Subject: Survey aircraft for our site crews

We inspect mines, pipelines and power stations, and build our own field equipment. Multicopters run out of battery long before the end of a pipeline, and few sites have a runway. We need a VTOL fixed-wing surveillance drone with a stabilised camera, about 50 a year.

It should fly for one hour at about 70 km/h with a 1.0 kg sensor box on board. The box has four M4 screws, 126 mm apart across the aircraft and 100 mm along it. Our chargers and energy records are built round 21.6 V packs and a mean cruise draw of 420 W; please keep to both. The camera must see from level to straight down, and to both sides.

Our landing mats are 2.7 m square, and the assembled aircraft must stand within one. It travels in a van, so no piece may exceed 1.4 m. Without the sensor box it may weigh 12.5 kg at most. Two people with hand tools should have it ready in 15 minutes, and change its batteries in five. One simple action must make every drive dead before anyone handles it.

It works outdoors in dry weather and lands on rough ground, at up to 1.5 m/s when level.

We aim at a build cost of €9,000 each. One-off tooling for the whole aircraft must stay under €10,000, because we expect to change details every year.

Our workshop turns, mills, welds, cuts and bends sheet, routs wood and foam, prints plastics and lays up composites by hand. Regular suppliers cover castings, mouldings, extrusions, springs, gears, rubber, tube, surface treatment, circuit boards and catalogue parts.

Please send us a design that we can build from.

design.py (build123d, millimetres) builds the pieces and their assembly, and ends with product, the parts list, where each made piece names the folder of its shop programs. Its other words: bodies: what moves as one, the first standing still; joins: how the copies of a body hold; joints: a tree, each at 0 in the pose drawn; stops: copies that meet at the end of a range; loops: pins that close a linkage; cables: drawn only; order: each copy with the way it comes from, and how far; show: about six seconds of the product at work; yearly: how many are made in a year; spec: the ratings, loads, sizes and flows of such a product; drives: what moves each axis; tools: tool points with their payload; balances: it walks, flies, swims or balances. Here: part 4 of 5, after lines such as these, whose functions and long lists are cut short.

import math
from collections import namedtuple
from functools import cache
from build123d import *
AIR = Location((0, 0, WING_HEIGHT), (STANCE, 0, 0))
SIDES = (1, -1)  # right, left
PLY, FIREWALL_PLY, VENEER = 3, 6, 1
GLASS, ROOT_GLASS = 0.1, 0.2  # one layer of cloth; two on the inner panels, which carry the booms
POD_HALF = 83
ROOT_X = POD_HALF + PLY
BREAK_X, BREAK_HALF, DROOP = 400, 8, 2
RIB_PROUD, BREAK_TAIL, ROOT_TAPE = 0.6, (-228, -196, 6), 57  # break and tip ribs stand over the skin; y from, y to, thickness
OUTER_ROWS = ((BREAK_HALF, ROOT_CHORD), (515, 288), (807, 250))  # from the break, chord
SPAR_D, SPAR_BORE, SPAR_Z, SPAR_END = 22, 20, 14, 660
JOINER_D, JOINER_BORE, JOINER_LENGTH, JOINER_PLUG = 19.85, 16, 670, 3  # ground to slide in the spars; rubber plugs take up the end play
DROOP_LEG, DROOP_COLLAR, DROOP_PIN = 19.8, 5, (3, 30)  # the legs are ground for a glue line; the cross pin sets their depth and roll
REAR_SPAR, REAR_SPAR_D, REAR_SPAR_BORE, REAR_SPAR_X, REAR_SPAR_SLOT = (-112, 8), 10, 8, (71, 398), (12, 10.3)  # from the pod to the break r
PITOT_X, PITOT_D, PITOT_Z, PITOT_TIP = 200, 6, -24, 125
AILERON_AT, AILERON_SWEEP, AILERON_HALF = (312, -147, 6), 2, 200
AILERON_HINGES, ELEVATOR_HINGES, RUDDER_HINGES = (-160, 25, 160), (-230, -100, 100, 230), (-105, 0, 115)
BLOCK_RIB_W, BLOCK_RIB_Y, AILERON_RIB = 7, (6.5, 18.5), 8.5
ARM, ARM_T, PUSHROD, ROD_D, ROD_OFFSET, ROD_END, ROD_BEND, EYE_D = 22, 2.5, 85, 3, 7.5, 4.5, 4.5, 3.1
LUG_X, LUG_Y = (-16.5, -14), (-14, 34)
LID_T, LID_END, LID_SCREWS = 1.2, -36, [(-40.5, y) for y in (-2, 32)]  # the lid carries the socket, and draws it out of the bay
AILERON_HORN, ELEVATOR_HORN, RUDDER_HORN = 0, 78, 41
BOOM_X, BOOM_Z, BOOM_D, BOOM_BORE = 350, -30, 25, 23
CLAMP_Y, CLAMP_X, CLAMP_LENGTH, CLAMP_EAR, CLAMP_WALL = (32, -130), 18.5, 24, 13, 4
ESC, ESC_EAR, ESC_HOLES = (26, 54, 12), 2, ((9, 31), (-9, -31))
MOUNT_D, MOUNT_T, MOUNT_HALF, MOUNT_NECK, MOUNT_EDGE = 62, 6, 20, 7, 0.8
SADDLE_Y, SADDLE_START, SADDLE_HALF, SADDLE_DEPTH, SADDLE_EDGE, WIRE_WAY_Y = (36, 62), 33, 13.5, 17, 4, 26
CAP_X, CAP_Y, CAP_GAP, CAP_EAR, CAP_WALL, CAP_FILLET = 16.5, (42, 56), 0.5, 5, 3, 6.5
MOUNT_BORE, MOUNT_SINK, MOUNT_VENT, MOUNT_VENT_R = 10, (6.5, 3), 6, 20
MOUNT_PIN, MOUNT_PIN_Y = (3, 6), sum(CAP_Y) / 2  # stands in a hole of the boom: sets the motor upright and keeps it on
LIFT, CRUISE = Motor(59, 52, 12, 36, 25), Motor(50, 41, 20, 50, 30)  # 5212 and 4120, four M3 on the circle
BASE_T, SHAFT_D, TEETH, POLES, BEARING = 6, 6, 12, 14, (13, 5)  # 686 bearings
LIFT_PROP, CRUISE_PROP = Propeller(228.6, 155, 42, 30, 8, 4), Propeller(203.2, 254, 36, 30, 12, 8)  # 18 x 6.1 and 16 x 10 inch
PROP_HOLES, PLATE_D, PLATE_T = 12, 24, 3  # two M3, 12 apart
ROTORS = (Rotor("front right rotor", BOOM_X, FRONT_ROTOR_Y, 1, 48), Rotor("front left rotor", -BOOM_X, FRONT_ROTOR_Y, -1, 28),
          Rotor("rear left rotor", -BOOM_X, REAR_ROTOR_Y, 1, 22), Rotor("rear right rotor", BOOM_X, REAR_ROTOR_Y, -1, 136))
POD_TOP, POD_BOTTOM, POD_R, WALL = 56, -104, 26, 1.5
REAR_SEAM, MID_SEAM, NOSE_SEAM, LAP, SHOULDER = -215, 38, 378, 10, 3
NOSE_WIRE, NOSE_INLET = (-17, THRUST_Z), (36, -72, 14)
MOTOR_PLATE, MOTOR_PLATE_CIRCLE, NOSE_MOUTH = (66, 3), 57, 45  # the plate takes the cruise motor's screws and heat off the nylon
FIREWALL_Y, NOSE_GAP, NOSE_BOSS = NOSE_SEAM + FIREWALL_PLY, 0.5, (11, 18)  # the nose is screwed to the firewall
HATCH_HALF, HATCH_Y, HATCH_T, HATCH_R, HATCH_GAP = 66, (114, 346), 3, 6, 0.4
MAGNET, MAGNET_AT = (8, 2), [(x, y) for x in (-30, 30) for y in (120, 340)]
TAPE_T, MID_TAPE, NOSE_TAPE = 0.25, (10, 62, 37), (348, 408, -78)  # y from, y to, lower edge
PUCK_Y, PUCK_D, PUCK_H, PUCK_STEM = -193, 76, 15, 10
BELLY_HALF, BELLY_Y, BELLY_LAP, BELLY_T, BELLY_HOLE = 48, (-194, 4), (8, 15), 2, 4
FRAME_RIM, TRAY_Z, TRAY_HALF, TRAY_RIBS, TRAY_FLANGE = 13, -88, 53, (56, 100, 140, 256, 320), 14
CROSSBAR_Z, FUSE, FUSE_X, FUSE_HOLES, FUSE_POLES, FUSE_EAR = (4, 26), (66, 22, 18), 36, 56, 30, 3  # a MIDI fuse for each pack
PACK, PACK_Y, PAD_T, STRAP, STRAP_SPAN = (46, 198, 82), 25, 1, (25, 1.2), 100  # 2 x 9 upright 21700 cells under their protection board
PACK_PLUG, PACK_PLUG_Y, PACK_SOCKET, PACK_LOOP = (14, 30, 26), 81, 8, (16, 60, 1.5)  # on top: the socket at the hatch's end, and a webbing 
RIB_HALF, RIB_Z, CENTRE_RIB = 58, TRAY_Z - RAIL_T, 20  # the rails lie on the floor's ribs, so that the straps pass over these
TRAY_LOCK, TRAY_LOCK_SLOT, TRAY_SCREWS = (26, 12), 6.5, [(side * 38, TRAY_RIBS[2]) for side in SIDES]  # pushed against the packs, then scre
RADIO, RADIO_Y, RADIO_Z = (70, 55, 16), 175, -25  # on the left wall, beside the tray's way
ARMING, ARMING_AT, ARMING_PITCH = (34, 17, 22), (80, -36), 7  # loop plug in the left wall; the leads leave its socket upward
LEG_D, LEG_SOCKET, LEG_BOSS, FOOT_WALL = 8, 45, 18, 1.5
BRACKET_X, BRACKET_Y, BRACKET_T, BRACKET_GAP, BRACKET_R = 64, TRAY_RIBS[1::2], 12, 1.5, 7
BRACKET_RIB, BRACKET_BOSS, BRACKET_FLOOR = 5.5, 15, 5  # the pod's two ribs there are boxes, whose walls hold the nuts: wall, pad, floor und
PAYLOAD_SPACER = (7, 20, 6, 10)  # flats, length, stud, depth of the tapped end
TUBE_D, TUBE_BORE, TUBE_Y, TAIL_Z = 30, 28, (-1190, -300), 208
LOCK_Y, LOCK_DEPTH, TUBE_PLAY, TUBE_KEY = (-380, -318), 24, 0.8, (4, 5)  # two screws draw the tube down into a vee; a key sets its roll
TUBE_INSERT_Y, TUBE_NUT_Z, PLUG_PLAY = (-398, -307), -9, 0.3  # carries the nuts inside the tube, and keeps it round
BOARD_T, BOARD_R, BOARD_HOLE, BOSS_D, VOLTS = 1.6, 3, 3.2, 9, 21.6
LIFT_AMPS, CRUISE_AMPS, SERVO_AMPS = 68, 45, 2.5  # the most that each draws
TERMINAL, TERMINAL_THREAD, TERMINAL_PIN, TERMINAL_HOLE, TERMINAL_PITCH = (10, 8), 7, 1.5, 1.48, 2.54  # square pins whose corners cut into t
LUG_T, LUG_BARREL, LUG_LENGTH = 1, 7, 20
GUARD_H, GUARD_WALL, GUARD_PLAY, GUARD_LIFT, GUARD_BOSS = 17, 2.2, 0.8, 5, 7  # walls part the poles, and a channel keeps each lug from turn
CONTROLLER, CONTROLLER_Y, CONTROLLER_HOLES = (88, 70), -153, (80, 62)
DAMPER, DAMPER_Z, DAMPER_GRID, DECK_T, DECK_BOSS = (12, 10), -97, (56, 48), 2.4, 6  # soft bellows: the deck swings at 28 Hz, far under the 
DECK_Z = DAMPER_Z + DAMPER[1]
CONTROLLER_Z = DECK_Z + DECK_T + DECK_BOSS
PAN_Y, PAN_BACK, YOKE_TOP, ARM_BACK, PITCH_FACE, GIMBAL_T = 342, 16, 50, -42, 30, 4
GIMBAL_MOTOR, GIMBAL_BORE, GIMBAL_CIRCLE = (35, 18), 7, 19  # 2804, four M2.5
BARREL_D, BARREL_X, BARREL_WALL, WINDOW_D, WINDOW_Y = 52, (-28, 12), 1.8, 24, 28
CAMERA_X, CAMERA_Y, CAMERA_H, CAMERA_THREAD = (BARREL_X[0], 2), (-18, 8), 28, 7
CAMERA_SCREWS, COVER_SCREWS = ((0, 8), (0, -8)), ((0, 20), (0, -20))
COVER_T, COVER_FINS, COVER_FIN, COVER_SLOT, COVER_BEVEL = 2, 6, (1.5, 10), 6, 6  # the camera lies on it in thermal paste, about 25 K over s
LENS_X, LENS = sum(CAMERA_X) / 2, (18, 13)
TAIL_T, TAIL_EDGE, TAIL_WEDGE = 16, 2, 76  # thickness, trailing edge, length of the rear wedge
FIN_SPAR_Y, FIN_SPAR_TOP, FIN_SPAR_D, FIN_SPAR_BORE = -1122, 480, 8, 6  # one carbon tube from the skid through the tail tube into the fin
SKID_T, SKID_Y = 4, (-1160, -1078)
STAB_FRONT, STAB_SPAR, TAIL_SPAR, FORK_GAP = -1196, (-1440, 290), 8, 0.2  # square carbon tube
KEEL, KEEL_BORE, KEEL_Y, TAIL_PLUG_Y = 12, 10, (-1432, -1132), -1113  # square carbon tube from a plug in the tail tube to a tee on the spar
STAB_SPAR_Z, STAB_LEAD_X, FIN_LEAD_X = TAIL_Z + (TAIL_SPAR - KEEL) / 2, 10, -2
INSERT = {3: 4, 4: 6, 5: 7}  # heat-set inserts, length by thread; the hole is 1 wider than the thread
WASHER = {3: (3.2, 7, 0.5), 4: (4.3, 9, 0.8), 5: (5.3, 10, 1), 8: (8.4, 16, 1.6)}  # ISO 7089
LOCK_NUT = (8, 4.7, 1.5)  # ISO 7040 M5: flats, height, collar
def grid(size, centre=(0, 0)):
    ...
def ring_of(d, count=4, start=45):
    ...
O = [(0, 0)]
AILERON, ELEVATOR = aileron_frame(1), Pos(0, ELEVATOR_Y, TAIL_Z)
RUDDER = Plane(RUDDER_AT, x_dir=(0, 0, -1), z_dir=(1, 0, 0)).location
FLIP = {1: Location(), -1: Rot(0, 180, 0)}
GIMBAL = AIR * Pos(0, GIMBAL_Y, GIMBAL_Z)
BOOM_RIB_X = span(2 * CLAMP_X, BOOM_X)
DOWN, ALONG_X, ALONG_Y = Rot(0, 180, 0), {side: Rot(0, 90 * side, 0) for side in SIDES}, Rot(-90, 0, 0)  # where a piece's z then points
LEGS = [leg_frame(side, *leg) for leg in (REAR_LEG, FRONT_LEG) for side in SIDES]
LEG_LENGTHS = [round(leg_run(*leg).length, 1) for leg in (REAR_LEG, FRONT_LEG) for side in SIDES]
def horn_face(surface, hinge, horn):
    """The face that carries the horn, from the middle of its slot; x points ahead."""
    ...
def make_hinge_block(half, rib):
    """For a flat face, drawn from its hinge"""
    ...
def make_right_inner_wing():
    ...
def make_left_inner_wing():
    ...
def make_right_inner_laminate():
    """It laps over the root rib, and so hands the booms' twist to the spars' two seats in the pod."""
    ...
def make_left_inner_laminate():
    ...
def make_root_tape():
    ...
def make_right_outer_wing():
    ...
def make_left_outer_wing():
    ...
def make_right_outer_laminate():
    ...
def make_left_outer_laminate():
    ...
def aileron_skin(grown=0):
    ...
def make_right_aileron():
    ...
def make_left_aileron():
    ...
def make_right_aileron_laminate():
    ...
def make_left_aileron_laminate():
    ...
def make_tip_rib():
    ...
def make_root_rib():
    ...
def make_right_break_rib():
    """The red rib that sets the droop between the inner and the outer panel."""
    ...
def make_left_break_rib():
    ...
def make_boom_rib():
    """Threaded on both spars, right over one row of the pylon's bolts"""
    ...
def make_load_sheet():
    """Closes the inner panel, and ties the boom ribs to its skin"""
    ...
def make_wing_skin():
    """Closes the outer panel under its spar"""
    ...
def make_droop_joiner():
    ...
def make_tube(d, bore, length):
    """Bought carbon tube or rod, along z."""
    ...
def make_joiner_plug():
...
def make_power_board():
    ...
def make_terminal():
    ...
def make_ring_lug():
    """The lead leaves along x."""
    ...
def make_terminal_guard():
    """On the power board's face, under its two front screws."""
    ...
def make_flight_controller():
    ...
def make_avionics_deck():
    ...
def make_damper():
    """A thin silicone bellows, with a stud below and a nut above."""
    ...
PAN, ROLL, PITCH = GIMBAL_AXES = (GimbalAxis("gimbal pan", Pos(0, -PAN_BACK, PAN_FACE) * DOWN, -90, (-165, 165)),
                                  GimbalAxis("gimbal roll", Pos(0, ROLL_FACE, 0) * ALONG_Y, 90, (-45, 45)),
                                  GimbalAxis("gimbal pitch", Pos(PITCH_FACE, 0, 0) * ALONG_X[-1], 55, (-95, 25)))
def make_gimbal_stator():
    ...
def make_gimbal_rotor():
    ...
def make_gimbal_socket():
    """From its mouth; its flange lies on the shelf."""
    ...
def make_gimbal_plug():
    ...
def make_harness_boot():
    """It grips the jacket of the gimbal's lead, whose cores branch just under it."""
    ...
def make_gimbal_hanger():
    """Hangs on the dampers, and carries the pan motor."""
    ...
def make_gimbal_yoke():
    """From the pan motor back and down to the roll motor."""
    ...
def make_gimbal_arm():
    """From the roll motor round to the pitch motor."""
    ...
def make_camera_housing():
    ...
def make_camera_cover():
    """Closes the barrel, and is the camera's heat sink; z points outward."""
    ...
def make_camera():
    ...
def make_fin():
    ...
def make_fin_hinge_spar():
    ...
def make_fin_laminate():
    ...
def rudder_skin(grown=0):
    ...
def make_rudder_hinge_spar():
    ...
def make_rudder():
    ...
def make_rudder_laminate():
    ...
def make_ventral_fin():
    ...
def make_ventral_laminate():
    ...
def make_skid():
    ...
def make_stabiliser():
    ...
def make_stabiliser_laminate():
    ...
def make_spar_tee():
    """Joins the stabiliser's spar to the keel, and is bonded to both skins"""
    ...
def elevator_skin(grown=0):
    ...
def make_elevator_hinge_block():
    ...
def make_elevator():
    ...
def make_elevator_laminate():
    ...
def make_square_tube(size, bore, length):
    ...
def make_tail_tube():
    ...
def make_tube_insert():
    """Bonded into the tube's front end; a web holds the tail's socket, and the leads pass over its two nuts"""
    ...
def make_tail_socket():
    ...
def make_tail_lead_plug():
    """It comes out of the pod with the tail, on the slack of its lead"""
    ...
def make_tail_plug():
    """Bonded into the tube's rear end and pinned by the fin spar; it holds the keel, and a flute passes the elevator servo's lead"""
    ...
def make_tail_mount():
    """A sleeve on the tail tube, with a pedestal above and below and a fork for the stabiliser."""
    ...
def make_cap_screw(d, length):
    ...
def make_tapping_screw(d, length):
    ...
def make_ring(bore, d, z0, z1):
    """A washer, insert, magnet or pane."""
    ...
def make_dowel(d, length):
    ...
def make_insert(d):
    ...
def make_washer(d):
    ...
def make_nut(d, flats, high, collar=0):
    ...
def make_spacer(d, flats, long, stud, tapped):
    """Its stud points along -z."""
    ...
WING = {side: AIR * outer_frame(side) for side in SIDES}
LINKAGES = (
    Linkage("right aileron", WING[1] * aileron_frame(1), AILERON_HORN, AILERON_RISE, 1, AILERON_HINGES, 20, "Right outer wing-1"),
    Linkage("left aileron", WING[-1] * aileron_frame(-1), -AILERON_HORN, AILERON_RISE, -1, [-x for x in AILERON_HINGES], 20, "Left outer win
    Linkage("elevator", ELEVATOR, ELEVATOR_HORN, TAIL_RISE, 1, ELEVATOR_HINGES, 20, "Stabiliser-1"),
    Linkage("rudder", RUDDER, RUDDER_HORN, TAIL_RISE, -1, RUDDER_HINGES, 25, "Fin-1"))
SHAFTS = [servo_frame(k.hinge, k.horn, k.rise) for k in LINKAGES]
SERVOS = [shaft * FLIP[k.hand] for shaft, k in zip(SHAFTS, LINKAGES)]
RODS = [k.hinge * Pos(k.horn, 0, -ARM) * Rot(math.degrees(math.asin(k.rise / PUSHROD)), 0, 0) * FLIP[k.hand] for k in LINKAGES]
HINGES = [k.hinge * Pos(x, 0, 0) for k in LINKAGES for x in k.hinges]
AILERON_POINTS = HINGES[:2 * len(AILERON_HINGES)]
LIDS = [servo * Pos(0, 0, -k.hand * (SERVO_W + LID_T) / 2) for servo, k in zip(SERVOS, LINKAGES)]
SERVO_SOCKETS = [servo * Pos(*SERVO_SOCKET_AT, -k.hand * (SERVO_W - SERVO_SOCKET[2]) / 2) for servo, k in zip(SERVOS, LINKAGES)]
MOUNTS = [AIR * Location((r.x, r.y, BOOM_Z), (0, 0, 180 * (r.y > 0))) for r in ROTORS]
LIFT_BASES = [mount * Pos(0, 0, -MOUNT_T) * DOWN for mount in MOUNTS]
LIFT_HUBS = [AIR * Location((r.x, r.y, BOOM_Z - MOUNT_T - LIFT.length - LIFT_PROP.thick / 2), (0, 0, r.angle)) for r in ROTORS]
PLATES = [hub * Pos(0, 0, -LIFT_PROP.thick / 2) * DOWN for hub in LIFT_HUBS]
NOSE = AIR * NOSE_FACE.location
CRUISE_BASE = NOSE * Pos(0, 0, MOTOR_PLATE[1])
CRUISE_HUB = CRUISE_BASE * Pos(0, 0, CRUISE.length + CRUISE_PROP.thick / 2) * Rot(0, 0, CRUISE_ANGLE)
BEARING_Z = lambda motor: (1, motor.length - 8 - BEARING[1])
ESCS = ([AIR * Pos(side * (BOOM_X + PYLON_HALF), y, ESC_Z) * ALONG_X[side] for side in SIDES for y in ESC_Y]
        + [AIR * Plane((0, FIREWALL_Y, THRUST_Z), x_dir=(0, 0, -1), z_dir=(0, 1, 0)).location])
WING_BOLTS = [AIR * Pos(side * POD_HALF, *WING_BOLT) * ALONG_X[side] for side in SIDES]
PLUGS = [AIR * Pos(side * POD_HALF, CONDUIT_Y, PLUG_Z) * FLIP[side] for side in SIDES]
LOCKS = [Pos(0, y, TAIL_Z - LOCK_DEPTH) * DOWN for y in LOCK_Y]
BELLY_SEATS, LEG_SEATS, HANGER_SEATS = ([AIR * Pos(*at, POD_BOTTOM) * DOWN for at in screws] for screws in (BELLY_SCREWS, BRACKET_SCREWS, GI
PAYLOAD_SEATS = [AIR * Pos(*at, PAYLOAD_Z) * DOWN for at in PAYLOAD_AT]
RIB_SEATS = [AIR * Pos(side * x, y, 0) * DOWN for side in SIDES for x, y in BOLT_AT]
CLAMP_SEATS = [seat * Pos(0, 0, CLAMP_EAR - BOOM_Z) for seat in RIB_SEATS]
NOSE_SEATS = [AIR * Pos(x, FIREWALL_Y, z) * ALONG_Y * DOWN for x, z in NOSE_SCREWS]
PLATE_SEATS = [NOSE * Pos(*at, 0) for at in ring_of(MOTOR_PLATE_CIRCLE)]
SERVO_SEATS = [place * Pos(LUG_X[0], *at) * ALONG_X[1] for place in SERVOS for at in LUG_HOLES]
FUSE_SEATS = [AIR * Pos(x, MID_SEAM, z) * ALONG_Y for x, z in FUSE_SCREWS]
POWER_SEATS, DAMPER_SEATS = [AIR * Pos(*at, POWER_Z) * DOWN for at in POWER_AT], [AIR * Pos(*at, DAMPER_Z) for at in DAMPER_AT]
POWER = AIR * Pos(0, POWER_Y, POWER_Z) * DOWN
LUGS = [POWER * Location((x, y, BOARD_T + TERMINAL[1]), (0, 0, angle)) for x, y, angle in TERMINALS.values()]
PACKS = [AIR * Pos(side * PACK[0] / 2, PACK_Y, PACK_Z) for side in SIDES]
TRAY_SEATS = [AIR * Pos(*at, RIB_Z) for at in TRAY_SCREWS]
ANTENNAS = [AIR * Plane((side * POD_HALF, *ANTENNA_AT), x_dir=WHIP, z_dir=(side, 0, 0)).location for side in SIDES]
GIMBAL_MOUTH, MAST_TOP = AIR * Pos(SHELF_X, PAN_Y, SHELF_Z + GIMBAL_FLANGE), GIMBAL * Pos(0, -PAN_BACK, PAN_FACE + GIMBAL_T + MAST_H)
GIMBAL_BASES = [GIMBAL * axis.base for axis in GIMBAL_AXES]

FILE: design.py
GIMBAL_SEATS = [base * seat * Pos(*at, 0) for base in GIMBAL_BASES for seat in (Pos(0, 0, -GIMBAL_T) * DOWN, Pos(0, 0, GIMBAL_MOTOR[1] + GIMBAL_T)) for at in ring_of(GIMBAL_CIRCLE)]
HATCH_Z, TIP_X, TAPE_X, TAIL = POD_TOP - HATCH_T, OUTER_ROWS[-1][0], POD_HALF + TAPE_T, Pos(0, 0, TAIL_Z)
INSERT_SEATS = {3: {"belly": BELLY_SEATS, "power": POWER_SEATS, "deck": DAMPER_SEATS, "servos": SERVO_SEATS, "gimbal": HANGER_SEATS, "motor": PLATE_SEATS},
                4: {"payload": PAYLOAD_SEATS, "nose": NOSE_SEATS, "booms": RIB_SEATS, "tray": TRAY_SEATS}, 5: {"wings": WING_BOLTS}}

if __name__ == "__main__":
    root_rib, tip_rib, boom_rib, load_sheet, wing_skin, droop_joiner = make_root_rib(), make_tip_rib(), make_boom_rib(), make_load_sheet(), make_wing_skin(), make_droop_joiner()
    inner_spar, outer_spar = make_tube(SPAR_D, SPAR_BORE, BREAK_X - BREAK_HALF - POD_HALF), make_tube(SPAR_D, SPAR_BORE, SPAR_END - BREAK_HALF)
    rear_spar, foot = make_tube(REAR_SPAR_D, REAR_SPAR_BORE, REAR_SPAR_X[1] - REAR_SPAR_X[0]), make_foot()
    leg, front_leg, lock_nut = make_tube(LEG_D, 0, LEG_LENGTHS[0]), make_tube(LEG_D, 0, LEG_LENGTHS[2]), make_nut(5, *LOCK_NUT)
    aileron_block, stabiliser_block, elevator_block = make_hinge_block(AILERON_AT[2], AILERON_RIB), make_hinge_block(TAIL_T / 2, TAIL_T), make_elevator_hinge_block()
    lid, servo_socket, servo_plug = make_plug_lid(), make_servo_socket(), make_servo_plug()
    wing_plug, wing_socket, sleeve, pylon, clamp, boom = make_wing_plug(), make_wing_socket(), make_socket_sleeve(), make_pylon(), make_boom_clamp(), make_lift_boom()
    servo, servo_arm, cradle, horn, pushrod, keeper = make_servo(), make_servo_arm(), make_servo_cradle(), make_horn(), make_pushrod(), make_keeper()
    fork, blade, esc, mount, cap, plate = make_hinge_fork(), make_hinge_blade(), make_speed_controller(), make_motor_mount(), make_mount_cap(), make_propeller_plate()
    stator, winding, rotor, bearing = make_motor_stator(LIFT), make_motor_winding(LIFT), make_motor_rotor(LIFT, LIFT_PROP), make_motor_bearing()
    joiner_plug, liner, propeller = make_joiner_plug(), make_clamp_liner(), {hand: make_propeller(LIFT_PROP, hand) for hand in SIDES}
    bulkhead, battery, battery_plug, strap, antenna, damper = make_bulkhead(), make_battery(), make_battery_plug(), make_strap(), make_antenna(), make_damper()
    gimbal_stator, gimbal_rotor, magnet, thin_nut = make_gimbal_stator(), make_gimbal_rotor(), make_ring(0, MAGNET[0], 0, MAGNET[1]), make_nut(6, 10, 3.2)
    root_tape, horn_plate, fuse, terminal, lug = make_root_tape(), make_horn_plate(), make_main_fuse(), make_terminal(), make_ring_lug()
    insert, washer = {d: make_insert(d) for d in INSERT}, {d: make_washer(d) for d in WASHER}
    screw, tapping = make_cap_screw, make_tapping_screw
    under_aileron = AILERON.inverse() * horn_face(aileron_skin(), AILERON, AILERON_HORN).location
    horn_faces = [*[k.hinge * under_aileron for k in LINKAGES[:2]], horn_face(elevator_skin(), ELEVATOR, ELEVATOR_HORN).location, horn_face(rudder_skin(), RUDDER, RUDDER_HORN).location]

    assembly = Compound(children=[
        AIR * make_centre_pod(),  # Centre pod-1
        AIR * make_front_pod(),  # Front pod-1
        AIR * make_nose(),  # Nose-1
        AIR * make_rear_pod(),  # Rear pod-1
        AIR * make_hatch(),  # Hatch-1
        AIR * make_belly_hatch(),  # Belly hatch-1
        AIR * make_tape(*MID_TAPE),  # Mid seam tape-1
        AIR * make_tape(*NOSE_TAPE),  # Nose seam tape-1
        *[AIR * Pos(0, y, 0) * bulkhead for y in (MID_SEAM, REAR_SEAM)],  # Bulkhead
        AIR * Pos(0, FIREWALL_Y, 0) * make_firewall(),  # Firewall-1
        *[AIR * Pos(*at, z) * magnet for z in (HATCH_Z - MAGNET[1], HATCH_Z) for at in MAGNET_AT],  # Hatch magnet
        *[seat * insert[3] for seats in INSERT_SEATS[3].values() for seat in seats],  # Insert M3
        *[seat * insert[4] for seats in INSERT_SEATS[4].values() for seat in seats],  # Insert M4
        *[seat * insert[5] for seat in WING_BOLTS],  # Insert M5
        *[seat * Pos(0, 0, BELLY_T) * washer[3] for seat in BELLY_SEATS],  # Belly washer
        *[seat * Pos(0, 0, BELLY_T + WASHER[3][2]) * screw(3, 8) for seat in BELLY_SEATS],  # Belly screw, nylon patch
        *[seat * make_spacer(4, *PAYLOAD_SPACER) for seat in PAYLOAD_SEATS],  # Payload spacer, thread lock
        *[seat * Pos(0, 0, FIREWALL_PLY) * washer[4] for seat in NOSE_SEATS],  # Firewall washer
        *[seat * Pos(0, 0, FIREWALL_PLY + WASHER[4][2]) * screw(4, 12) for seat in NOSE_SEATS],  # Firewall screw, thread lock
        *[seat * Pos(0, 0, BRACKET_T) * washer[5] for seat in LEG_SEATS],  # Bracket washer
        *[seat * Pos(0, 0, BRACKET_T + WASHER[5][2]) * screw(5, 25) for seat in LEG_SEATS],  # Bracket screw
        *[seat * DOWN * Pos(0, 0, BRACKET_FLOOR) * lock_nut for seat in LEG_SEATS],  # Bracket nut
        AIR * make_leg_bracket(),  # Leg bracket-1
        *[place * leg for place in LEGS[:2]],  # Leg
        *[place * front_leg for place in LEGS[2:]],  # Front leg
        *[place * Pos(0, 0, length) * foot for place, length in zip(LEGS, LEG_LENGTHS)],  # Foot
        AIR * Pos(0, 0, TRAY_Z) * make_battery_tray(),  # Battery tray-1
        AIR * Pos(0, PACK_STOP_Y, TRAY_Z) * make_pack_stop(),  # Pack stop-1
        AIR * Pos(0, 0, RIB_Z) * make_tray_lock(),  # Tray lock-1
        *[seat * Pos(0, 0, TRAY_LOCK[1]) * washer[4] for seat in TRAY_SEATS],  # Tray washer
        *[seat * Pos(0, 0, TRAY_LOCK[1] + WASHER[4][2]) * screw(4, 20) for seat in TRAY_SEATS],  # Tray screw, nylon patch
        AIR * Pos(0, 0, TRAY_Z + PLY) * make_grip_pad(),  # Grip pad-1
        *[place * battery for place in PACKS],  # Battery
        *[place * Pos(0, PACK_PLUG_Y, PACK[2]) * battery_plug for place in PACKS],  # Battery plug
        *[AIR * Pos(0, y, 0) * strap for y in STRAP_Y],  # Battery strap
        *[AIR * Pos(side * FUSE_X, MID_SEAM, FUSE_Z) * ALONG_Y * fuse for side in SIDES],  # Main fuse
        *[seat * Pos(0, 0, FUSE_EAR) * screw(3, 12) for seat in FUSE_SEATS],  # Fuse screw
        *[seat * DOWN * Pos(0, 0, PLY) * washer[3] for seat in FUSE_SEATS],  # Fuse washer
        *[seat * DOWN * Pos(0, 0, PLY + WASHER[3][2]) * make_nut(3, 5.5, 2.4, 1.6) for seat in FUSE_SEATS],  # Fuse nut
        AIR * Pos(-POD_HALF, *ARMING_AT) * make_arming_socket(),  # Arming socket-1
        AIR * Pos(-POD_HALF, *ARMING_AT) * make_arming_plug(),  # Arming plug-1
        AIR * Pos(WALL - POD_HALF, RADIO_Y, RADIO_Z) * ALONG_X[1] * make_radio(),  # Radio-1
        *[place * antenna for place in ANTENNAS],  # Antenna
        *[place * Pos(0, 0, -WALL) * DOWN * thin_nut for place in ANTENNAS],  # Antenna nut
        AIR * Pos(0, PUCK_Y, POD_TOP) * make_puck(),  # Satellite puck-1
        POWER * make_power_board(),  # Power board-1
        *[place * Pos(0, 0, -TERMINAL[1]) * terminal for place in LUGS],  # Terminal
        POWER * Pos(0, 0, BOARD_T) * make_terminal_guard(),  # Terminal guard-1
        *[seat * Pos(0, 0, BOARD_T + GUARD_H) * screw(3, 25) for seat in POWER_SEATS[1::2]],  # Guard screw, nylon patch
        *[place * lug for place in LUGS],  # Ring lug
        *[place * Pos(0, 0, LUG_T) * washer[5] for place in LUGS],  # Terminal washer
        *[place * Pos(0, 0, LUG_T + WASHER[5][2]) * screw(5, 8) for place in LUGS],  # Terminal screw, nylon patch
        *[seat * Pos(0, 0, BOARD_T) * screw(3, 6) for seat in POWER_SEATS[::2]] + [seat * Pos(0, 0, DAMPER[1] + DECK_T) * screw(3, 6) for seat in DAMPER_SEATS],  # Board screw, nylon patch
        *[seat * damper for seat in DAMPER_SEATS],  # Damper
        AIR * Pos(0, CONTROLLER_Y, DECK_Z) * make_avionics_deck(),  # Avionics deck-1
        AIR * Pos(0, CONTROLLER_Y, CONTROLLER_Z) * make_flight_controller(),  # Flight controller-1
        *[AIR * Pos(*at, CONTROLLER_Z + BOARD_T) * tapping(2.9, 9.5) for at in grid(CONTROLLER_HOLES, (0, CONTROLLER_Y))],  # Deck screw

        AIR * make_right_inner_wing(),  # Right inner wing-1
        AIR * make_left_inner_wing(),  # Left inner wing-1
        WING[1] * make_right_outer_wing(),  # Right outer wing-1
        WING[-1] * make_left_outer_wing(),  # Left outer wing-1
        WING[1] * make_right_aileron(),  # Right aileron-1
        WING[-1] * make_left_aileron(),  # Left aileron-1
        AIR * make_right_inner_laminate(),  # Right inner laminate-1
        AIR * make_left_inner_laminate(),  # Left inner laminate-1
        WING[1] * make_right_outer_laminate(),  # Right outer laminate-1
        WING[-1] * make_left_outer_laminate(),  # Left outer laminate-1
        WING[1] * make_right_aileron_laminate(),  # Right aileron laminate-1
        WING[-1] * make_left_aileron_laminate(),  # Left aileron laminate-1
        AIR * make_right_break_rib(),  # Right break rib-1
        AIR * make_left_break_rib(),  # Left break rib-1
        *[AIR * Pos(x, 0, 0) * root_rib for x in (POD_HALF, -ROOT_X)],  # Root rib
        *[AIR * Pos(x, 0, 0) * root_tape for x in (TAPE_X, -TAPE_X - ROOT_TAPE)],  # Root tape
        *[WING[side] * Pos(x, 0, 0) * tip_rib for side, x in zip(SIDES, (TIP_X, -TIP_X - PLY))],  # Tip rib
        *[AIR * Pos(side * x, 0, 0) * boom_rib for side in SIDES for x in BOOM_RIB_X],  # Boom rib
        *[AIR * Pos(0, 0, VENEER / 2) * FLIP[side] * load_sheet for side in SIDES],  # Load sheet
        *[WING[side] * Pos(0, 0, VENEER / 2) * FLIP[side] * wing_skin for side in SIDES],  # Wing skin
        *[AIR * Pos(side * POD_HALF, 0, SPAR_Z) * ALONG_X[side] * inner_spar for side in SIDES],  # Inner spar
        *[WING[side] * Pos(side * BREAK_HALF, 0, SPAR_Z) * ALONG_X[side] * outer_spar for side in SIDES],  # Outer spar
        *[AIR * Pos(side * REAR_SPAR_X[0], *REAR_SPAR) * ALONG_X[side] * rear_spar for side in SIDES],  # Rear spar
        *[AIR * Location((side * BREAK_X, 0, SPAR_Z), (0, 0, 90 - 90 * side)) * droop_joiner for side in SIDES],  # Droop joiner
        *[AIR * Pos(side * BREAK_X, -DROOP_PIN[1] / 2, SPAR_Z) * ALONG_Y * make_dowel(*DROOP_PIN) for side in SIDES],  # Droop pin
        AIR * Pos(-JOINER_LENGTH / 2, 0, SPAR_Z) * ALONG_X[1] * make_tube(JOINER_D, JOINER_BORE, JOINER_LENGTH),  # Wing joiner-1
        *[AIR * Pos(side * JOINER_LENGTH / 2, 0, SPAR_Z) * ALONG_X[side] * joiner_plug for side in SIDES],  # Joiner plug
        *[place * wing_plug for place in PLUGS],  # Wing plug
        *[place * wing_socket for place in PLUGS],  # Wing socket
        *[place * sleeve for place in PLUGS],  # Socket sleeve
        *[place * Pos(0, 0, PLY) * washer[5] for place in WING_BOLTS],  # Wing washer
        *[place * Pos(0, 0, PLY + WASHER[5][2]) * screw(5, 12) for place in WING_BOLTS],  # Wing bolt, nylon patch
        WING[-1] * Pos(-PITOT_X, 0, -GLASS) * make_pitot(),  # Pitot probe-1

        *[place * servo for place in SERVOS],  # Servo
        *[shaft * Rot(0, 0, 90 - 90 * k.hand) * servo_arm for shaft, k in zip(SHAFTS, LINKAGES)],  # Servo arm
        *[place * cradle for place in SERVOS],  # Servo cradle
        *[seat * Pos(0, 0, LUG_X[1] - LUG_X[0]) * screw(3, 8) for seat in SERVO_SEATS],  # Servo screw, nylon patch
        *[place * lid for place in LIDS],  # Plug lid
        *[place * Pos(*at, -k.hand * LID_T / 2) * FLIP[-k.hand] * tapping(2.2, 6.5) for place, k in zip(LIDS, LINKAGES) for at in LID_SCREWS],  # Lid screw
        *[place * servo_socket for place in SERVO_SOCKETS],  # Servo socket
        *[place * servo_plug for place in SERVO_SOCKETS],  # Servo plug
        *[k.hinge * Pos(k.horn, 0, 0) * horn for k in LINKAGES],  # Horn
        *[face * Pos(0, 0, GLASS) * horn_plate for face in horn_faces],  # Horn plate
        *[place * pushrod for place in RODS],  # Pushrod
        *[place * Pos(0, y, 0) * FLIP[side] * keeper for place in RODS for side in SIDES for y in (0, PUSHROD)],  # Rod keeper
        *[place * fork for place in HINGES],  # Hinge fork
        *[place * blade for place in HINGES],  # Hinge blade
        *[place * Rot(0, 0, turn) * aileron_block for turn in (0, 180) for place in AILERON_POINTS],  # Aileron hinge block
        *[ELEVATOR * Pos(x, 0, 0) * stabiliser_block for x in ELEVATOR_HINGES],  # Stabiliser hinge block
        *[Pos(x, 0, 0) * elevator_block for x in ELEVATOR_HINGES],  # Elevator hinge block
        make_fin_hinge_spar(),  # Fin hinge spar-1
        make_rudder_hinge_spar(),  # Rudder hinge spar-1

        *[AIR * Pos(side * BOOM_X, 0, 0) * pylon for side in SIDES],  # Pylon
        *[place * esc for place in ESCS],  # Speed controller
        *[place * Pos(*at, ESC_EAR) * tapping(2.2, 6.5) for place in ESCS for at in ESC_HOLES],  # Controller screw
        *[AIR * Pos(side * BOOM_X, 0, BOOM_Z) * boom for side in SIDES],  # Lift boom
        *[AIR * Pos(side * BOOM_X, y, BOOM_Z) * clamp for side in SIDES for y in CLAMP_Y],  # Boom clamp
        *[AIR * Pos(side * BOOM_X, y, BOOM_Z) * liner for side in SIDES for y in CLAMP_Y],  # Clamp liner
        *[seat * washer[4] for seat in CLAMP_SEATS],  # Clamp washer
        *[seat * Pos(0, 0, WASHER[4][2]) * screw(4, 50) for seat in CLAMP_SEATS],  # Clamp bolt, nylon patch
        *[place * mount for place in MOUNTS],  # Motor mount
        *[place * Pos(0, MOUNT_PIN_Y, -SADDLE_DEPTH) * make_dowel(*MOUNT_PIN) for place in MOUNTS],  # Mount pin
        *[place * cap for place in MOUNTS[:2]],  # Front mount cap
        *[place * cap for place in MOUNTS[2:]],  # Rear mount cap
        *[place * Pos(*at, -MOUNT_T) * DOWN * screw(3, 12) for place in MOUNTS for at in CAP_SCREWS],  # Cap screw, thread lock
        *[place * stator for place in LIFT_BASES],  # Lift motor stator
        *[place * winding for place in LIFT_BASES],  # Lift motor winding
        *[place * Pos(0, 0, z) * bearing for place in LIFT_BASES for z in BEARING_Z(LIFT)],  # Lift motor bearing
        *[hub * DOWN * Pos(0, 0, -LIFT.length - LIFT_PROP.thick / 2) * rotor for hub in LIFT_HUBS],  # Lift motor rotor
        *[place * Pos(*at, -MOUNT_SINK[1]) * screw(3, 8) for place in MOUNTS for at in ring_of(LIFT.circle)],  # Motor screw, thread lock
        *[hub * propeller[1] for hub in LIFT_HUBS[::2]],  # Lift propeller CCW
        *[hub * propeller[-1] for hub in LIFT_HUBS[1::2]],  # Lift propeller CW
        *[place * plate for place in PLATES],  # Propeller plate
        *[place * Pos(*at, PLATE_T) * screw(3, 16) for place in PLATES for at in ring_of(PROP_HOLES, 2, 0)],  # Propeller screw, thread lock

        NOSE * make_motor_plate(),  # Motor plate-1
        NOSE * Pos(NOSE_WIRE[0], 0, 0) * make_lead_bush(),  # Lead bush-1
        CRUISE_BASE * make_motor_stator(CRUISE),  # Cruise motor stator-1
        CRUISE_BASE * make_motor_winding(CRUISE),  # Cruise motor winding-1
        *[CRUISE_BASE * Pos(0, 0, z) * bearing for z in BEARING_Z(CRUISE)],  # Cruise motor bearing
        CRUISE_BASE * make_motor_rotor(CRUISE, CRUISE_PROP),  # Cruise motor rotor-1
        *[NOSE * Pos(*at, 0) * DOWN * screw(3, 8) for at in ring_of(CRUISE.circle)] + [seat * Pos(0, 0, MOTOR_PLATE[1]) * screw(3, 8) for seat in PLATE_SEATS],  # Nose screw, thread lock
        CRUISE_HUB * make_propeller(CRUISE_PROP, 1),  # Cruise propeller-1
        CRUISE_HUB * Pos(0, 0, CRUISE_PROP.thick / 2) * washer[8],  # Propeller washer-1
        CRUISE_HUB * Pos(0, 0, CRUISE_PROP.thick / 2 + WASHER[8][2]) * make_nut(8, 13, 6.8, 2.4),  # Propeller nut-1

        GIMBAL_MOUTH * make_gimbal_socket(),  # Gimbal socket-1
        GIMBAL_MOUTH * make_gimbal_plug(),  # Gimbal plug-1
        MAST_TOP * make_harness_boot(),  # Harness boot-1
        *[seat * damper for seat in HANGER_SEATS],  # Gimbal damper
        *[seat * Pos(0, 0, DAMPER[1] + GIMBAL_T) * screw(3, 8) for seat in HANGER_SEATS],  # Hanger screw, nylon patch
        GIMBAL * make_gimbal_hanger(),  # Gimbal hanger-1
        *[place * gimbal_stator for place in GIMBAL_BASES],  # Gimbal stator
        *[place * gimbal_rotor for place in GIMBAL_BASES],  # Gimbal rotor
        *[seat * screw(2.5, 8) for seat in GIMBAL_SEATS + [GIMBAL * Pos(CAMERA_X[0] - COVER_T, *at) * ALONG_X[-1] for at in CAMERA_SCREWS]],  # Gimbal screw, thread lock
        GIMBAL * make_gimbal_yoke(),  # Gimbal yoke-1
        GIMBAL * make_gimbal_arm(),  # Gimbal arm-1
        GIMBAL * make_camera_housing(),  # Camera housing-1
        GIMBAL * Pos(BARREL_X[0], 0, 0) * ALONG_X[-1] * make_camera_cover(),  # Camera cover-1
        GIMBAL * make_camera(),  # Camera-1
        GIMBAL * Pos(LENS_X, WINDOW_Y, 0) * ALONG_Y * make_ring(0, WINDOW_D, -1, 0.5),  # Camera window-1
        *[GIMBAL * Pos(BARREL_X[0] - COVER_T, *at) * ALONG_X[-1] * tapping(2.2, 6.5) for at in COVER_SCREWS],  # Cover screw

        TAIL * make_tail_tube(),  # Tail tube-1
        TAIL * make_tube_insert(),  # Tube insert-1
        TAIL * make_tail_socket(),  # Tail socket-1
        TAIL * make_tail_lead_plug(),  # Tail lead plug-1

        *[TAIL * Pos(0, y, TUBE_NUT_Z) * lock_nut for y in LOCK_Y],  # Tail lock nut
        *[place * washer[5] for place in LOCKS],  # Tail lock washer
        *[place * Pos(0, 0, WASHER[5][2]) * screw(5, 25) for place in LOCKS],  # Tail lock screw
        TAIL * make_tail_plug(),  # Tail plug-1
        make_tail_mount(),  # Tail mount-1
        Pos(0, FIN_SPAR_Y, SKID_T) * make_tube(FIN_SPAR_D, FIN_SPAR_BORE, FIN_SPAR_TOP - SKID_T),  # Fin spar-1
        make_fin(),  # Fin-1
        make_fin_laminate(),  # Fin laminate-1
        make_rudder(),  # Rudder-1
        make_rudder_laminate(),  # Rudder laminate-1
        make_ventral_fin(),  # Ventral fin-1
        make_ventral_laminate(),  # Ventral laminate-1
        make_skid(),  # Tail skid-1
        make_stabiliser(),  # Stabiliser-1
        make_stabiliser_laminate(),  # Stabiliser laminate-1
        make_elevator(),  # Elevator-1
        make_elevator_laminate(),  # Elevator laminate-1
        TAIL * Pos(0, KEEL_Y[0], 0) * ALONG_Y * make_square_tube(KEEL, KEEL_BORE, KEEL_Y[1] - KEEL_Y[0]),  # Keel-1
        make_spar_tee(),  # Spar tee-1
        Pos(-STAB_SPAR[1], STAB_SPAR[0], STAB_SPAR_Z) * ALONG_X[1] * make_square_tube(TAIL_SPAR, TAIL_SPAR - 2, 2 * STAB_SPAR[1]),  # Stabiliser spar-1
    ])


# ================================================================ the product
def xyz(place, *at):
    return [round(v, 3) for v in (place * Pos(*at or (0, 0, 0))).position]


def way(place, *direction):
    return [round(v, 5) for v in ((place * Pos(*direction)).position - place.position).normalized()]


def made(name, material, finish, folder=None):
    return {name: {"folder": folder or name.lower().replace(" ", "_"), "material": material, "finish": finish}}


def bought(name, what, finish=None, material=None, grams=None, **more):
    given = {"finish": finish, "material": material, "grams": grams}
    return {name: {"bought": what, **{key: value for key, value in given.items() if value}, **more}}


def thread(d, centres, z0, z1, male=False):
    pitch = {2.5: 0.45, 3: 0.5, 4: 0.7, 5: 0.8, 6: 1, 8: 1.25}[d]
    return [{"male": male, "d": d, "pitch": pitch, "from": [*at, z0], "to": [*at, z1]} for at in centres]


GREY, BLACK, RED, CARBON, WOOD = "#7f8b96 paint", "#1c1d20 paint", "#d5402c paint", "#17181a plastic", "plywood"
DARK = "#202124 plastic"
LIFT_MOTOR = f"brushless outrunner motor 5212, 540 rpm/V, 22 V {LIFT_AMPS} A, sensorless"
CRUISE_MOTOR = f"brushless outrunner motor 4120, 400 rpm/V, 22 V {CRUISE_AMPS} A, sensorless"
SERVO, HINGE_POINT = "digital metal-gear servo 40 x 20 with potentiometer, 6 V, 1.0 N m", "nylon hinge point 3 mm"
ARMING_RATING, WING_RATING = "anti-spark, two loops on 6 mm contacts, 2 x 150 A", "2 x 150 A and 10 signal pins"
GIMBAL_DRIVE = "brushless gimbal motor 2804 with encoder and CAN driver, hollow shaft, 22 V 6 W"
DAMPER_THREADS = thread(3, O, -5, 0, True) + thread(3, O, DAMPER[1], DAMPER[1] - 4.5)
LAMINATES = {  # its core, layers, paint, grams
    **{f"{hand} inner laminate": (f"{hand} inner wing-1", 2, GREY, 70) for hand in ("Right", "Left")},
    **{f"{hand} outer laminate": (f"{hand} outer wing-1", 1, GREY, 74) for hand in ("Right", "Left")},
    **{f"{hand} aileron laminate": (f"{hand} aileron-1", 1, "#20242b paint", 9) for hand in ("Right", "Left")},
    "Stabiliser laminate": ("Stabiliser-1", 1, GREY, 48), "Elevator laminate": ("Elevator-1", 1, "#20242b paint", 16),
    "Fin laminate": ("Fin-1", 1, GREY, 18), "Rudder laminate": ("Rudder-1", 1, "#20242b paint", 7), "Ventral laminate": ("Ventral fin-1", 1, GREY, 12)}
STANDARD = {  # A2 stainless
    "ISO4762 M2.5x8": ["Gimbal screw, thread lock"], "ISO4762 M3x6": ["Board screw, nylon patch"],
    "ISO4762 M3x8": ["Belly screw, nylon patch", "Servo screw, nylon patch", "Hanger screw, nylon patch", "Motor screw, thread lock", "Nose screw, thread lock"],
    "ISO4762 M3x12": ["Cap screw, thread lock", "Fuse screw"], "ISO4762 M3x16": ["Propeller screw, thread lock"], "ISO4762 M3x25": ["Guard screw, nylon patch"],
    "ISO4762 M4x12": ["Firewall screw, thread lock"], "ISO4762 M4x20": ["Tray screw, nylon patch"], "ISO4762 M4x50": ["Clamp bolt, nylon patch"],
    "ISO4762 M5x8": ["Terminal screw, nylon patch"], "ISO4762 M5x12": ["Wing bolt, nylon patch"], "ISO4762 M5x25": ["Tail lock screw", "Bracket screw"],
    "ISO7089 M3": ["Belly washer", "Fuse washer"], "ISO7089 M4": ["Firewall washer", "Clamp washer", "Tray washer"],
    "ISO7089 M5": ["Wing washer", "Tail lock washer", "Terminal washer", "Bracket washer"], "ISO7089 M8": ["Propeller washer"],
    "ISO10511 M3": ["Fuse nut"], "ISO7040 M5": ["Tail lock nut", "Bracket nut"], "ISO7040 M8": ["Propeller nut"], "ISO4035 M6": ["Antenna nut"],
    "ISO2338 3x6": ["Mount pin"], "ISO2338 3x30": ["Droop pin"], "TAPPING 2.2x6.5": ["Controller screw", "Cover screw", "Lid screw"], "TAPPING 2.9x9.5": ["Deck screw"]}

pieces = {}
for part in (
    *[made(name, "PA12", BLACK) for name in ("Centre pod", "Front pod", "Nose", "Rear pod", "Tail mount", "Pylon")],
    *[made(name, "PA12", DARK) for name in ("Belly hatch", "Leg bracket", "Tail skid", "Boom rib", "Spar tee", "Tail plug", "Tube insert",
                                            "Gimbal hanger", "Gimbal yoke", "Gimbal arm", "Camera housing", "Terminal guard",
                                            "Aileron hinge block", "Stabiliser hinge block", "Elevator hinge block", "Fin hinge spar", "Rudder hinge spar")],
    *[made(name, "ASA", DARK) for name in ("Boom clamp", "Servo cradle", "Plug lid", "Avionics deck", "Tray lock")],
    made("Hatch", "PA12", "#9aa4ac paint"),
    *[made(name, "PA12", RED) for name in ("Right break rib", "Left break rib")],
    *[made(core[:-2], "foam", "#8d99a4 foam") for core, *_ in LAMINATES.values()],
    made("Root rib", "plywood", GREY), made("Tip rib", "plywood", BLACK),
    *[made(name, "plywood", WOOD) for name in ("Load sheet", "Wing skin", "Bulkhead", "Firewall", "Battery tray", "Pack stop")],
    made("Grip pad", "rubber EPDM", "black rubber"),
    made("Droop joiner", "aluminium 6061-T6", "anodised aluminium"),
    made("Motor mount", "aluminium 6061-T6", "#d5402c anodised aluminium"),
    made("Rear mount cap", "aluminium 6061-T6", "#d5402c anodised aluminium", "mount_cap"),
    made("Front mount cap", "aluminium 6061-T6", "#222326 anodised aluminium", "mount_cap"),
    *[made(name, "aluminium 6061-T6", "#222326 anodised aluminium") for name in ("Propeller plate", "Motor plate", "Camera cover")],
    *[made(name, "phenolic laminate", "#c9c39a plastic") for name in ("Horn", "Horn plate")],
    made("Pushrod", "stainless steel 304", "stainless steel"),
    made("Power board", "FR4", "#1d6b3a plastic"),
    made("Flight controller", "FR4", "#1d6b3a plastic"),
    *[bought(name, f"glass cloth {layers} x 80 g/m2, wrapped wet in epoxy and painted", paint, "glass fibre", grams, flexible=True) for name, (_, layers, paint, grams) in LAMINATES.items()],
    # The tube maker cuts, slots and drills the carbon to the drawing; the spars are wrapped on a ground mandrel
    bought("Inner spar", "carbon fibre tube 22 x 20 x 309, bore +0.05/0", CARBON, "carbon fibre", 31),
    bought("Outer spar", "carbon fibre tube 22 x 20 x 652, bore +0.05/0", CARBON, "carbon fibre", 66),
    bought("Wing joiner", f"carbon fibre tube {JOINER_D} x {JOINER_BORE} x {JOINER_LENGTH}, centreless ground to 0.03", CARBON, "carbon fibre", 113),
    bought("Rear spar", "carbon fibre tube 10 x 8 x 327", CARBON, "carbon fibre", 14),
    bought("Lift boom", "carbon fibre tube 25 x 23 x 848, slotted and drilled", CARBON, "carbon fibre", 98),
    bought("Tail tube", "carbon fibre tube 30 x 28 x 890, slotted and drilled", CARBON, "carbon fibre", 125),
    bought("Fin spar", "carbon fibre tube 8 x 6 x 476", CARBON, "carbon fibre", 16),
    bought("Keel", "square carbon fibre tube 12 x 12 x 300", CARBON, "carbon fibre", 20),
    bought("Stabiliser spar", "square carbon fibre tube 8 x 8 x 580", CARBON, "carbon fibre", 25),
    bought("Leg", f"carbon fibre rod 8 x {LEG_LENGTHS[0]:.0f}", CARBON, "carbon fibre", 18),
    bought("Front leg", f"pultruded glass fibre rod 8 x {LEG_LENGTHS[2]:.0f}", CARBON, "glass fibre", 19),
    bought("Foot", "rubber end cap for 8 mm rod", "black rubber", "rubber EPDM", 1.2),
    bought("Joiner plug", "rubber end plug for 16 mm bore", "black rubber", "rubber EPDM", 2.5),
    bought("Lead bush", "rubber grommet sleeve for a 9 mm hole", "black rubber", "rubber EPDM", 0.2),
    bought("Clamp liner", "self-adhesive rubber tape 20 x 1", "black rubber", "rubber EPDM", 0.9, flexible=True),
    bought("Mid seam tape", "aluminium foil tape, 52 wide", "#c3c7cb paint", "aluminium", 3, flexible=True),
    bought("Nose seam tape", "aluminium foil tape, 60 wide", "#c3c7cb paint", "aluminium", 7, flexible=True),
    bought("Root tape", "aluminium foil tape, 52 wide", "#c3c7cb paint", "aluminium", 1, flexible=True),
    bought("Lift motor stator", LIFT_MOTOR, "#8d9094 aluminium", "aluminium", 105, threads=thread(3, ring_of(LIFT.circle), 0, BASE_T)),
    bought("Lift motor winding", LIFT_MOTOR, "copper", "copper", 45),
    bought("Lift motor bearing", LIFT_MOTOR, "steel", "steel", 2.7),
    bought("Lift motor rotor", LIFT_MOTOR, BLACK, "steel", 72, threads=thread(3, ring_of(PROP_HOLES, 2, 0), LIFT.length, LIFT.length - 6.5)),
    bought("Cruise motor stator", CRUISE_MOTOR, "#8d9094 aluminium", "aluminium", 135, threads=thread(3, ring_of(CRUISE.circle), 0, BASE_T)),
    bought("Cruise motor winding", CRUISE_MOTOR, "copper", "copper", 55),
    bought("Cruise motor bearing", CRUISE_MOTOR, "steel", "steel", 2.7),
    bought("Cruise motor rotor", CRUISE_MOTOR, BLACK, "steel", 105, threads=thread(8, O, CRUISE.length + CRUISE_PROP.thick + 14, CRUISE.length + CRUISE_PROP.thick - 2, True)),
    bought("Lift propeller CCW", "carbon propeller 18 x 6.1, anticlockwise", "#24272c plastic", "carbon fibre", 32),
    bought("Lift propeller CW", "carbon propeller 18 x 6.1, clockwise", "#24272c plastic", "carbon fibre", 32),
    bought("Cruise propeller", "glass-filled nylon propeller 16 x 10", "#24272c plastic", "PA6-GF30", 46),
    bought("Speed controller", "brushless speed controller 6S 80 A with heat sink and capacitors", "#2c3036 aluminium", "aluminium", 52),
    bought("Servo", SERVO, DARK, "aluminium", 42),
    bought("Servo arm", SERVO, "aluminium", "aluminium", 4),
    bought("Servo plug", "keyed servo plug, three pins at 2.54", DARK, "PA6", 0.4),
    bought("Servo socket", "keyed servo socket with a latch, three pins at 2.54", DARK, "PA6", 0.7),
    bought("Hinge fork", HINGE_POINT, DARK, "PA6", 0.3),
    bought("Hinge blade", HINGE_POINT, DARK, "PA6", 0.2),
    bought("Rod keeper", "toothed push-on washer for 3 mm rod", "stainless steel", "stainless spring steel 301", 0.2),
    bought("Battery", "lithium-ion battery pack 6S3P 21.6 V 13.5 Ah with thermistor and protection, also against charging over 15 A", "#2a5db0 plastic", "PVC", 1340),
    bought("Battery plug", "keyed anti-spark plug, 6 mm contacts, 150 A", "#e8c020 plastic", "PA6", 14),
    bought("Battery strap", "hook-and-loop webbing strap 25 mm", "black fabric", "fabric", 9, flexible=True),
    bought("Main fuse", "MIDI fuse 125 A 58 V in a covered holder", DARK, "PA6", 34),
    bought("Terminal", "press-fit terminal M5, 16 pins, 240 A", "tin", "brass", 6, threads=thread(5, O, TERMINAL[1], TERMINAL[1] - TERMINAL_THREAD)),
    bought("Ring lug", "crimp ring lug M5, 6 mm2, with a sleeved barrel", "tin", "copper", 2),
    bought("Arming socket", f"panel socket with right-angle solder lugs, {ARMING_RATING}", "#e8c020 plastic", "PA6", 22),
    bought("Arming plug", f"arming loop plug, {ARMING_RATING}", "#d5402c plastic", "PA6", 26),
    bought("Wing plug", f"keyed blind-mate plug, {WING_RATING}", "#e8c020 plastic", "PA6", 16),
    bought("Wing socket", f"keyed blind-mate socket, {WING_RATING}", "#e8c020 plastic", "PA6", 16),
    bought("Socket sleeve", "neoprene sleeve of the floating socket", "black rubber", "rubber CR", 2.5),
    bought("Gimbal socket", "keyed push-pull panel socket, 4 pins and one coax", DARK, "PA6", 4),
    bought("Gimbal plug", "keyed push-pull plug, 4 pins and one coax", DARK, "PA6", 5),
    bought("Harness boot", "rubber strain-relief boot, 11.5 mm, for a 4.5 mm cable", "black rubber", "rubber EPDM", 2),
    bought("Tail socket", "keyed panel socket, 6 pins, 3 A each", DARK, "PA6", 2.5),
    bought("Tail lead plug", "keyed latching plug, 6 pins, 3 A each", DARK, "PA6", 2.5),
    bought("Radio", "control, telemetry and video radio unit, 22 V 8 W", "#2c3036 aluminium", "aluminium", 74),
    bought("Antenna", "whip antenna with SMA bulkhead stud", DARK, "TPU", 14, threads=thread(6, O, -9, 0, True)),
    bought("Satellite puck", "GNSS receiver with compass, 5 V 0.5 W", "#15181c plastic", "ASA", 49),
    bought("Pitot probe", "pitot probe with airspeed sensor, CAN, 5 V", "aluminium", "aluminium", 18),
    bought("Gimbal stator", GIMBAL_DRIVE, "#2c3036 aluminium", "aluminium", 26, threads=thread(2.5, ring_of(GIMBAL_CIRCLE), 0, 5)),
    bought("Gimbal rotor", GIMBAL_DRIVE, BLACK, "aluminium", 18, threads=thread(2.5, ring_of(GIMBAL_CIRCLE), GIMBAL_MOTOR[1], GIMBAL_MOTOR[1] - 5)),
    bought("Camera", "4K camera module with lens, inertial sensor and gimbal controller, CAN, 22 V 3 W", DARK, "aluminium", 45,
           threads=[{"male": False, "d": 2.5, "pitch": 0.45, "from": [CAMERA_X[0], *at], "to": [CAMERA_X[0] + CAMERA_THREAD, *at]} for at in CAMERA_SCREWS]),
    bought("Camera window", "glass disc 24 x 1.5", "clear", "glass", 1.7),
    bought("Damper", "silicone bellows mount 12 x 10, 0.4 N/mm, M3 male and female", "#4a7fc0 rubber", "silicone", 1.5, threads=DAMPER_THREADS),
    bought("Gimbal damper", "silicone bellows mount 12 x 10, 2 N/mm, M3 male and female", "black rubber", "silicone", 1.5, threads=DAMPER_THREADS),
    bought("Hatch magnet", "MAGNET 8x2"),
    bought("Payload spacer, thread lock", "hexagon spacer M4 x 20, male and female, A2 stainless", "stainless steel", "stainless steel 304", 6.3,
           threads=thread(4, O, -PAYLOAD_SPACER[2], 0, True) + thread(4, O, PAYLOAD_SPACER[1], PAYLOAD_SPACER[1] - PAYLOAD_SPACER[3])),
    bought("Insert M3", "INSERT M3x4"), bought("Insert M4", "INSERT M4x6"), bought("Insert M5", "INSERT M5x7"),
    *[bought(name, size, "stainless steel", "stainless steel 304") for size, names in STANDARD.items() for name in names],
):
    pieces.update(part)
pieces["Rear mount cap"]["threads"] = pieces["Front mount cap"]["threads"] = thread(3, CAP_SCREWS, CAP_GAP, CAP_GAP + CAP_EAR)


def copies(name, first, count=1):
    return [f"{name}-{k}" for k in range(first, first + count)]


def nth(name, index, each=1):
    """The copies that belong to the unit of that index, counted from 0."""
    return copies(name, index * each + 1, each)


def inserts(d, *uses):
    listed = [use for use, seats in INSERT_SEATS[d].items() for _ in seats]
    return [f"Insert M{d}-{n}" for n, use in enumerate(listed, 1) if use in uses]


def servo_inserts(index):
    return inserts(3, "servos")[4 * index:4 * index + 4]


def rib_inserts(index):
    return inserts(4, "booms")[2 * index:2 * index + 2]


def gimbal_motor(index):
    return [f"Gimbal stator-{index + 1}", f"Gimbal rotor-{index + 1}"]


def gimbal_screws(index, moving=False):
    """The four in that motor's stator, or in its rotor."""
    return nth("Gimbal screw, thread lock", 2 * index + moving, 4)


def laminate_of(core):
    return next(f"{name}-1" for name, (on_core, *_) in LAMINATES.items() if on_core == core)


def hinge_blocks(index, moving=False):
    """Those of that linkage in its panel, or in its control surface."""
    tail = ((copies("Stabiliser hinge block", 1, len(ELEVATOR_HINGES)), copies("Elevator hinge block", 1, len(ELEVATOR_HINGES))), (["Fin hinge spar-1"], ["Rudder hinge spar-1"]))
    return nth("Aileron hinge block", index + 2 * moving, len(AILERON_HINGES)) if index < 2 else tail[index - 2][moving]


def wrap(core):
    return {"put": [laminate_of(core)], "in_place": "wound"}


def put(names, place=None, direction=(0, 0, 1), travel=30):
    step = {"put": [names] if isinstance(names, str) else names}
    return step if place is None else {**step, "from": way(place, *direction), "travel": travel}


def group(name, *steps):
    return {"group": name, "steps": list(steps)}


def hinge(name, base, place, axis, travel=None):
    return {"name": name, "type": "hinge", "on": base, "moves": name, "at": xyz(place), "axis": way(place, *axis), **({"range": travel} if travel else {})}


X, Y, Z, BACK, BELOW, FLOOR = (1, 0, 0), (0, 1, 0), (0, 0, 1), (0, -1, 0), (0, 0, -1), Location()
HAND = {1: "Right", -1: "Left"}
LIFT_PROPS = ["Lift propeller CCW-1", "Lift propeller CW-1", "Lift propeller CCW-2", "Lift propeller CW-2"]
LEG_RODS = [*copies("Leg", 1, 2), *copies("Front leg", 1, 2)]
CAPS = ["Front mount cap-1", "Front mount cap-2", "Rear mount cap-1", "Rear mount cap-2"]
bodies, joints, loops, drives, joins = {"airframe": []}, [], [], [], []


def join(how, first, *others):
    joins.extend([first, other, how] for other in others)


# ---------------------------------------------------------------- axes
for i, r in enumerate(ROTORS):
    bodies[r.name] = [f"Lift motor rotor-{i + 1}", LIFT_PROPS[i], f"Propeller plate-{i + 1}", *nth("Propeller screw, thread lock", i, 2)]
    joints.append(hinge(r.name, "airframe", LIFT_BASES[i] * Pos(0, 0, LIFT.length / 2), BELOW))
    drives.append({"joint": r.name, "by": [f"Lift motor stator-{i + 1}", f"Lift motor rotor-{i + 1}"], "rated": 1.0, "peak": 1.2, "speed": 6950 * 6})  # 0.0177 N m an ampere
bodies["cruise propeller"] = ["Cruise motor rotor-1", "Cruise propeller-1", "Propeller washer-1", "Propeller nut-1"]
joints.append(hinge("cruise propeller", "airframe", CRUISE_BASE * Pos(0, 0, CRUISE.length / 2), Z))
drives.append({"joint": "cruise propeller", "by": ["Cruise motor stator-1", "Cruise motor rotor-1"], "rated": 0.95, "peak": 1.07, "speed": 7000 * 6})  # 0.0239 N m an ampere

HINGE_COPIES = [range(1 + sum(len(k.hinges) for k in LINKAGES[:i]), 1 + sum(len(k.hinges) for k in LINKAGES[:i + 1])) for i in range(len(LINKAGES))]
for i, k in enumerate(LINKAGES):
    n, forks, blades = i + 1, [f"Hinge fork-{h}" for h in HINGE_COPIES[i]], [f"Hinge blade-{h}" for h in HINGE_COPIES[i]]
    surface = f"{k.name.capitalize()}-1"
    bodies.update({f"{k.name} servo": [f"Servo arm-{n}"], f"{k.name} rod": [f"Pushrod-{n}", *nth("Rod keeper", i, 4)],
                   k.name: [surface, laminate_of(surface), f"Horn-{n}", f"Horn plate-{n}", *blades, *hinge_blocks(i, True)]})
    joints += [hinge(f"{k.name} servo", "airframe", SHAFTS[i], X, [-k.travel, k.travel]), hinge(k.name, "airframe", k.hinge, X, [-k.travel, k.travel]),
               hinge(f"{k.name} rod", f"{k.name} servo", SHAFTS[i] * Pos(0, 0, -ARM), X, [-k.travel, k.travel])]
    loops.append({"between": [f"{k.name} rod", k.name], "at": xyz(k.hinge, k.horn, 0, -ARM), "axis": way(k.hinge, *X)})
    drives.append({"joint": f"{k.name} servo", "by": [f"Servo-{n}", f"Servo arm-{n}"], "rated": 0.5, "peak": 1.0, "speed": 400})
    join("glue", k.fixed, f"Servo cradle-{n}")
    join("glue", surface, f"Horn-{n}")
    for core, blocks, shanks in ((k.fixed, hinge_blocks(i), forks), (surface, hinge_blocks(i, True), blades)):
        for j, block in enumerate(blocks):
            join("glue", block, core, laminate_of(core), *shanks[j::len(blocks)])
    join("glue", f"Plug lid-{n}", f"Servo socket-{n}")
    join("press", f"Servo socket-{n}", f"Servo plug-{n}")  # pushed in by hand and held by its contacts and latch
    join("glue", f"Horn plate-{n}", f"Horn-{n}", laminate_of(surface))
    join("press", f"Pushrod-{n}", *nth("Rod keeper", i, 4))  # the washers' teeth bite into the rod
    join("press", f"Servo cradle-{n}", *servo_inserts(i))  # knurled inserts, melted in

CAMERA_BOLTS = copies("Gimbal screw, thread lock", len(GIMBAL_SEATS) + 1, 2)
GIMBAL_LINKS, stops = ("Gimbal hanger-1", "Gimbal yoke-1", "Gimbal arm-1", "Camera housing-1"), []
for i, axis in enumerate(GIMBAL_AXES):
    carried = ["Camera cover-1", "Camera-1", "Camera window-1", *CAMERA_BOLTS, *copies("Cover screw", 1, 2)] if axis is PITCH else [f"Gimbal stator-{i + 2}", *gimbal_screws(i + 1)]
    bodies[axis.name] = [f"Gimbal rotor-{i + 1}", GIMBAL_LINKS[i + 1], *gimbal_screws(i, True), *carried]
    joints.append(hinge(axis.name, GIMBAL_AXES[i - 1].name if i else "airframe", GIMBAL_BASES[i] * Pos(0, 0, GIMBAL_MOTOR[1] / 2), BELOW, list(axis.travel)))
    stops += [{"joint": axis.name, "at": end, "between": [GIMBAL_LINKS[i + 1], GIMBAL_LINKS[i]]} for end in axis.travel]
    drives.append({"joint": axis.name, "by": gimbal_motor(i), "rated": 0.04, "peak": 0.08, "speed": 90})

# ---------------------------------------------------------------- joins
# Booms and tail tube have no join to what holds them: the screws of mount caps, boom clamps and tail lock draw them tight. Nor has the battery tray: its rails and its lock shut it in
join("glue", "Centre pod-1", "Front pod-1", "Rear pod-1", "Bulkhead-2", "Satellite puck-1", "Mid seam tape-1", *copies("Socket sleeve", 1, 2))
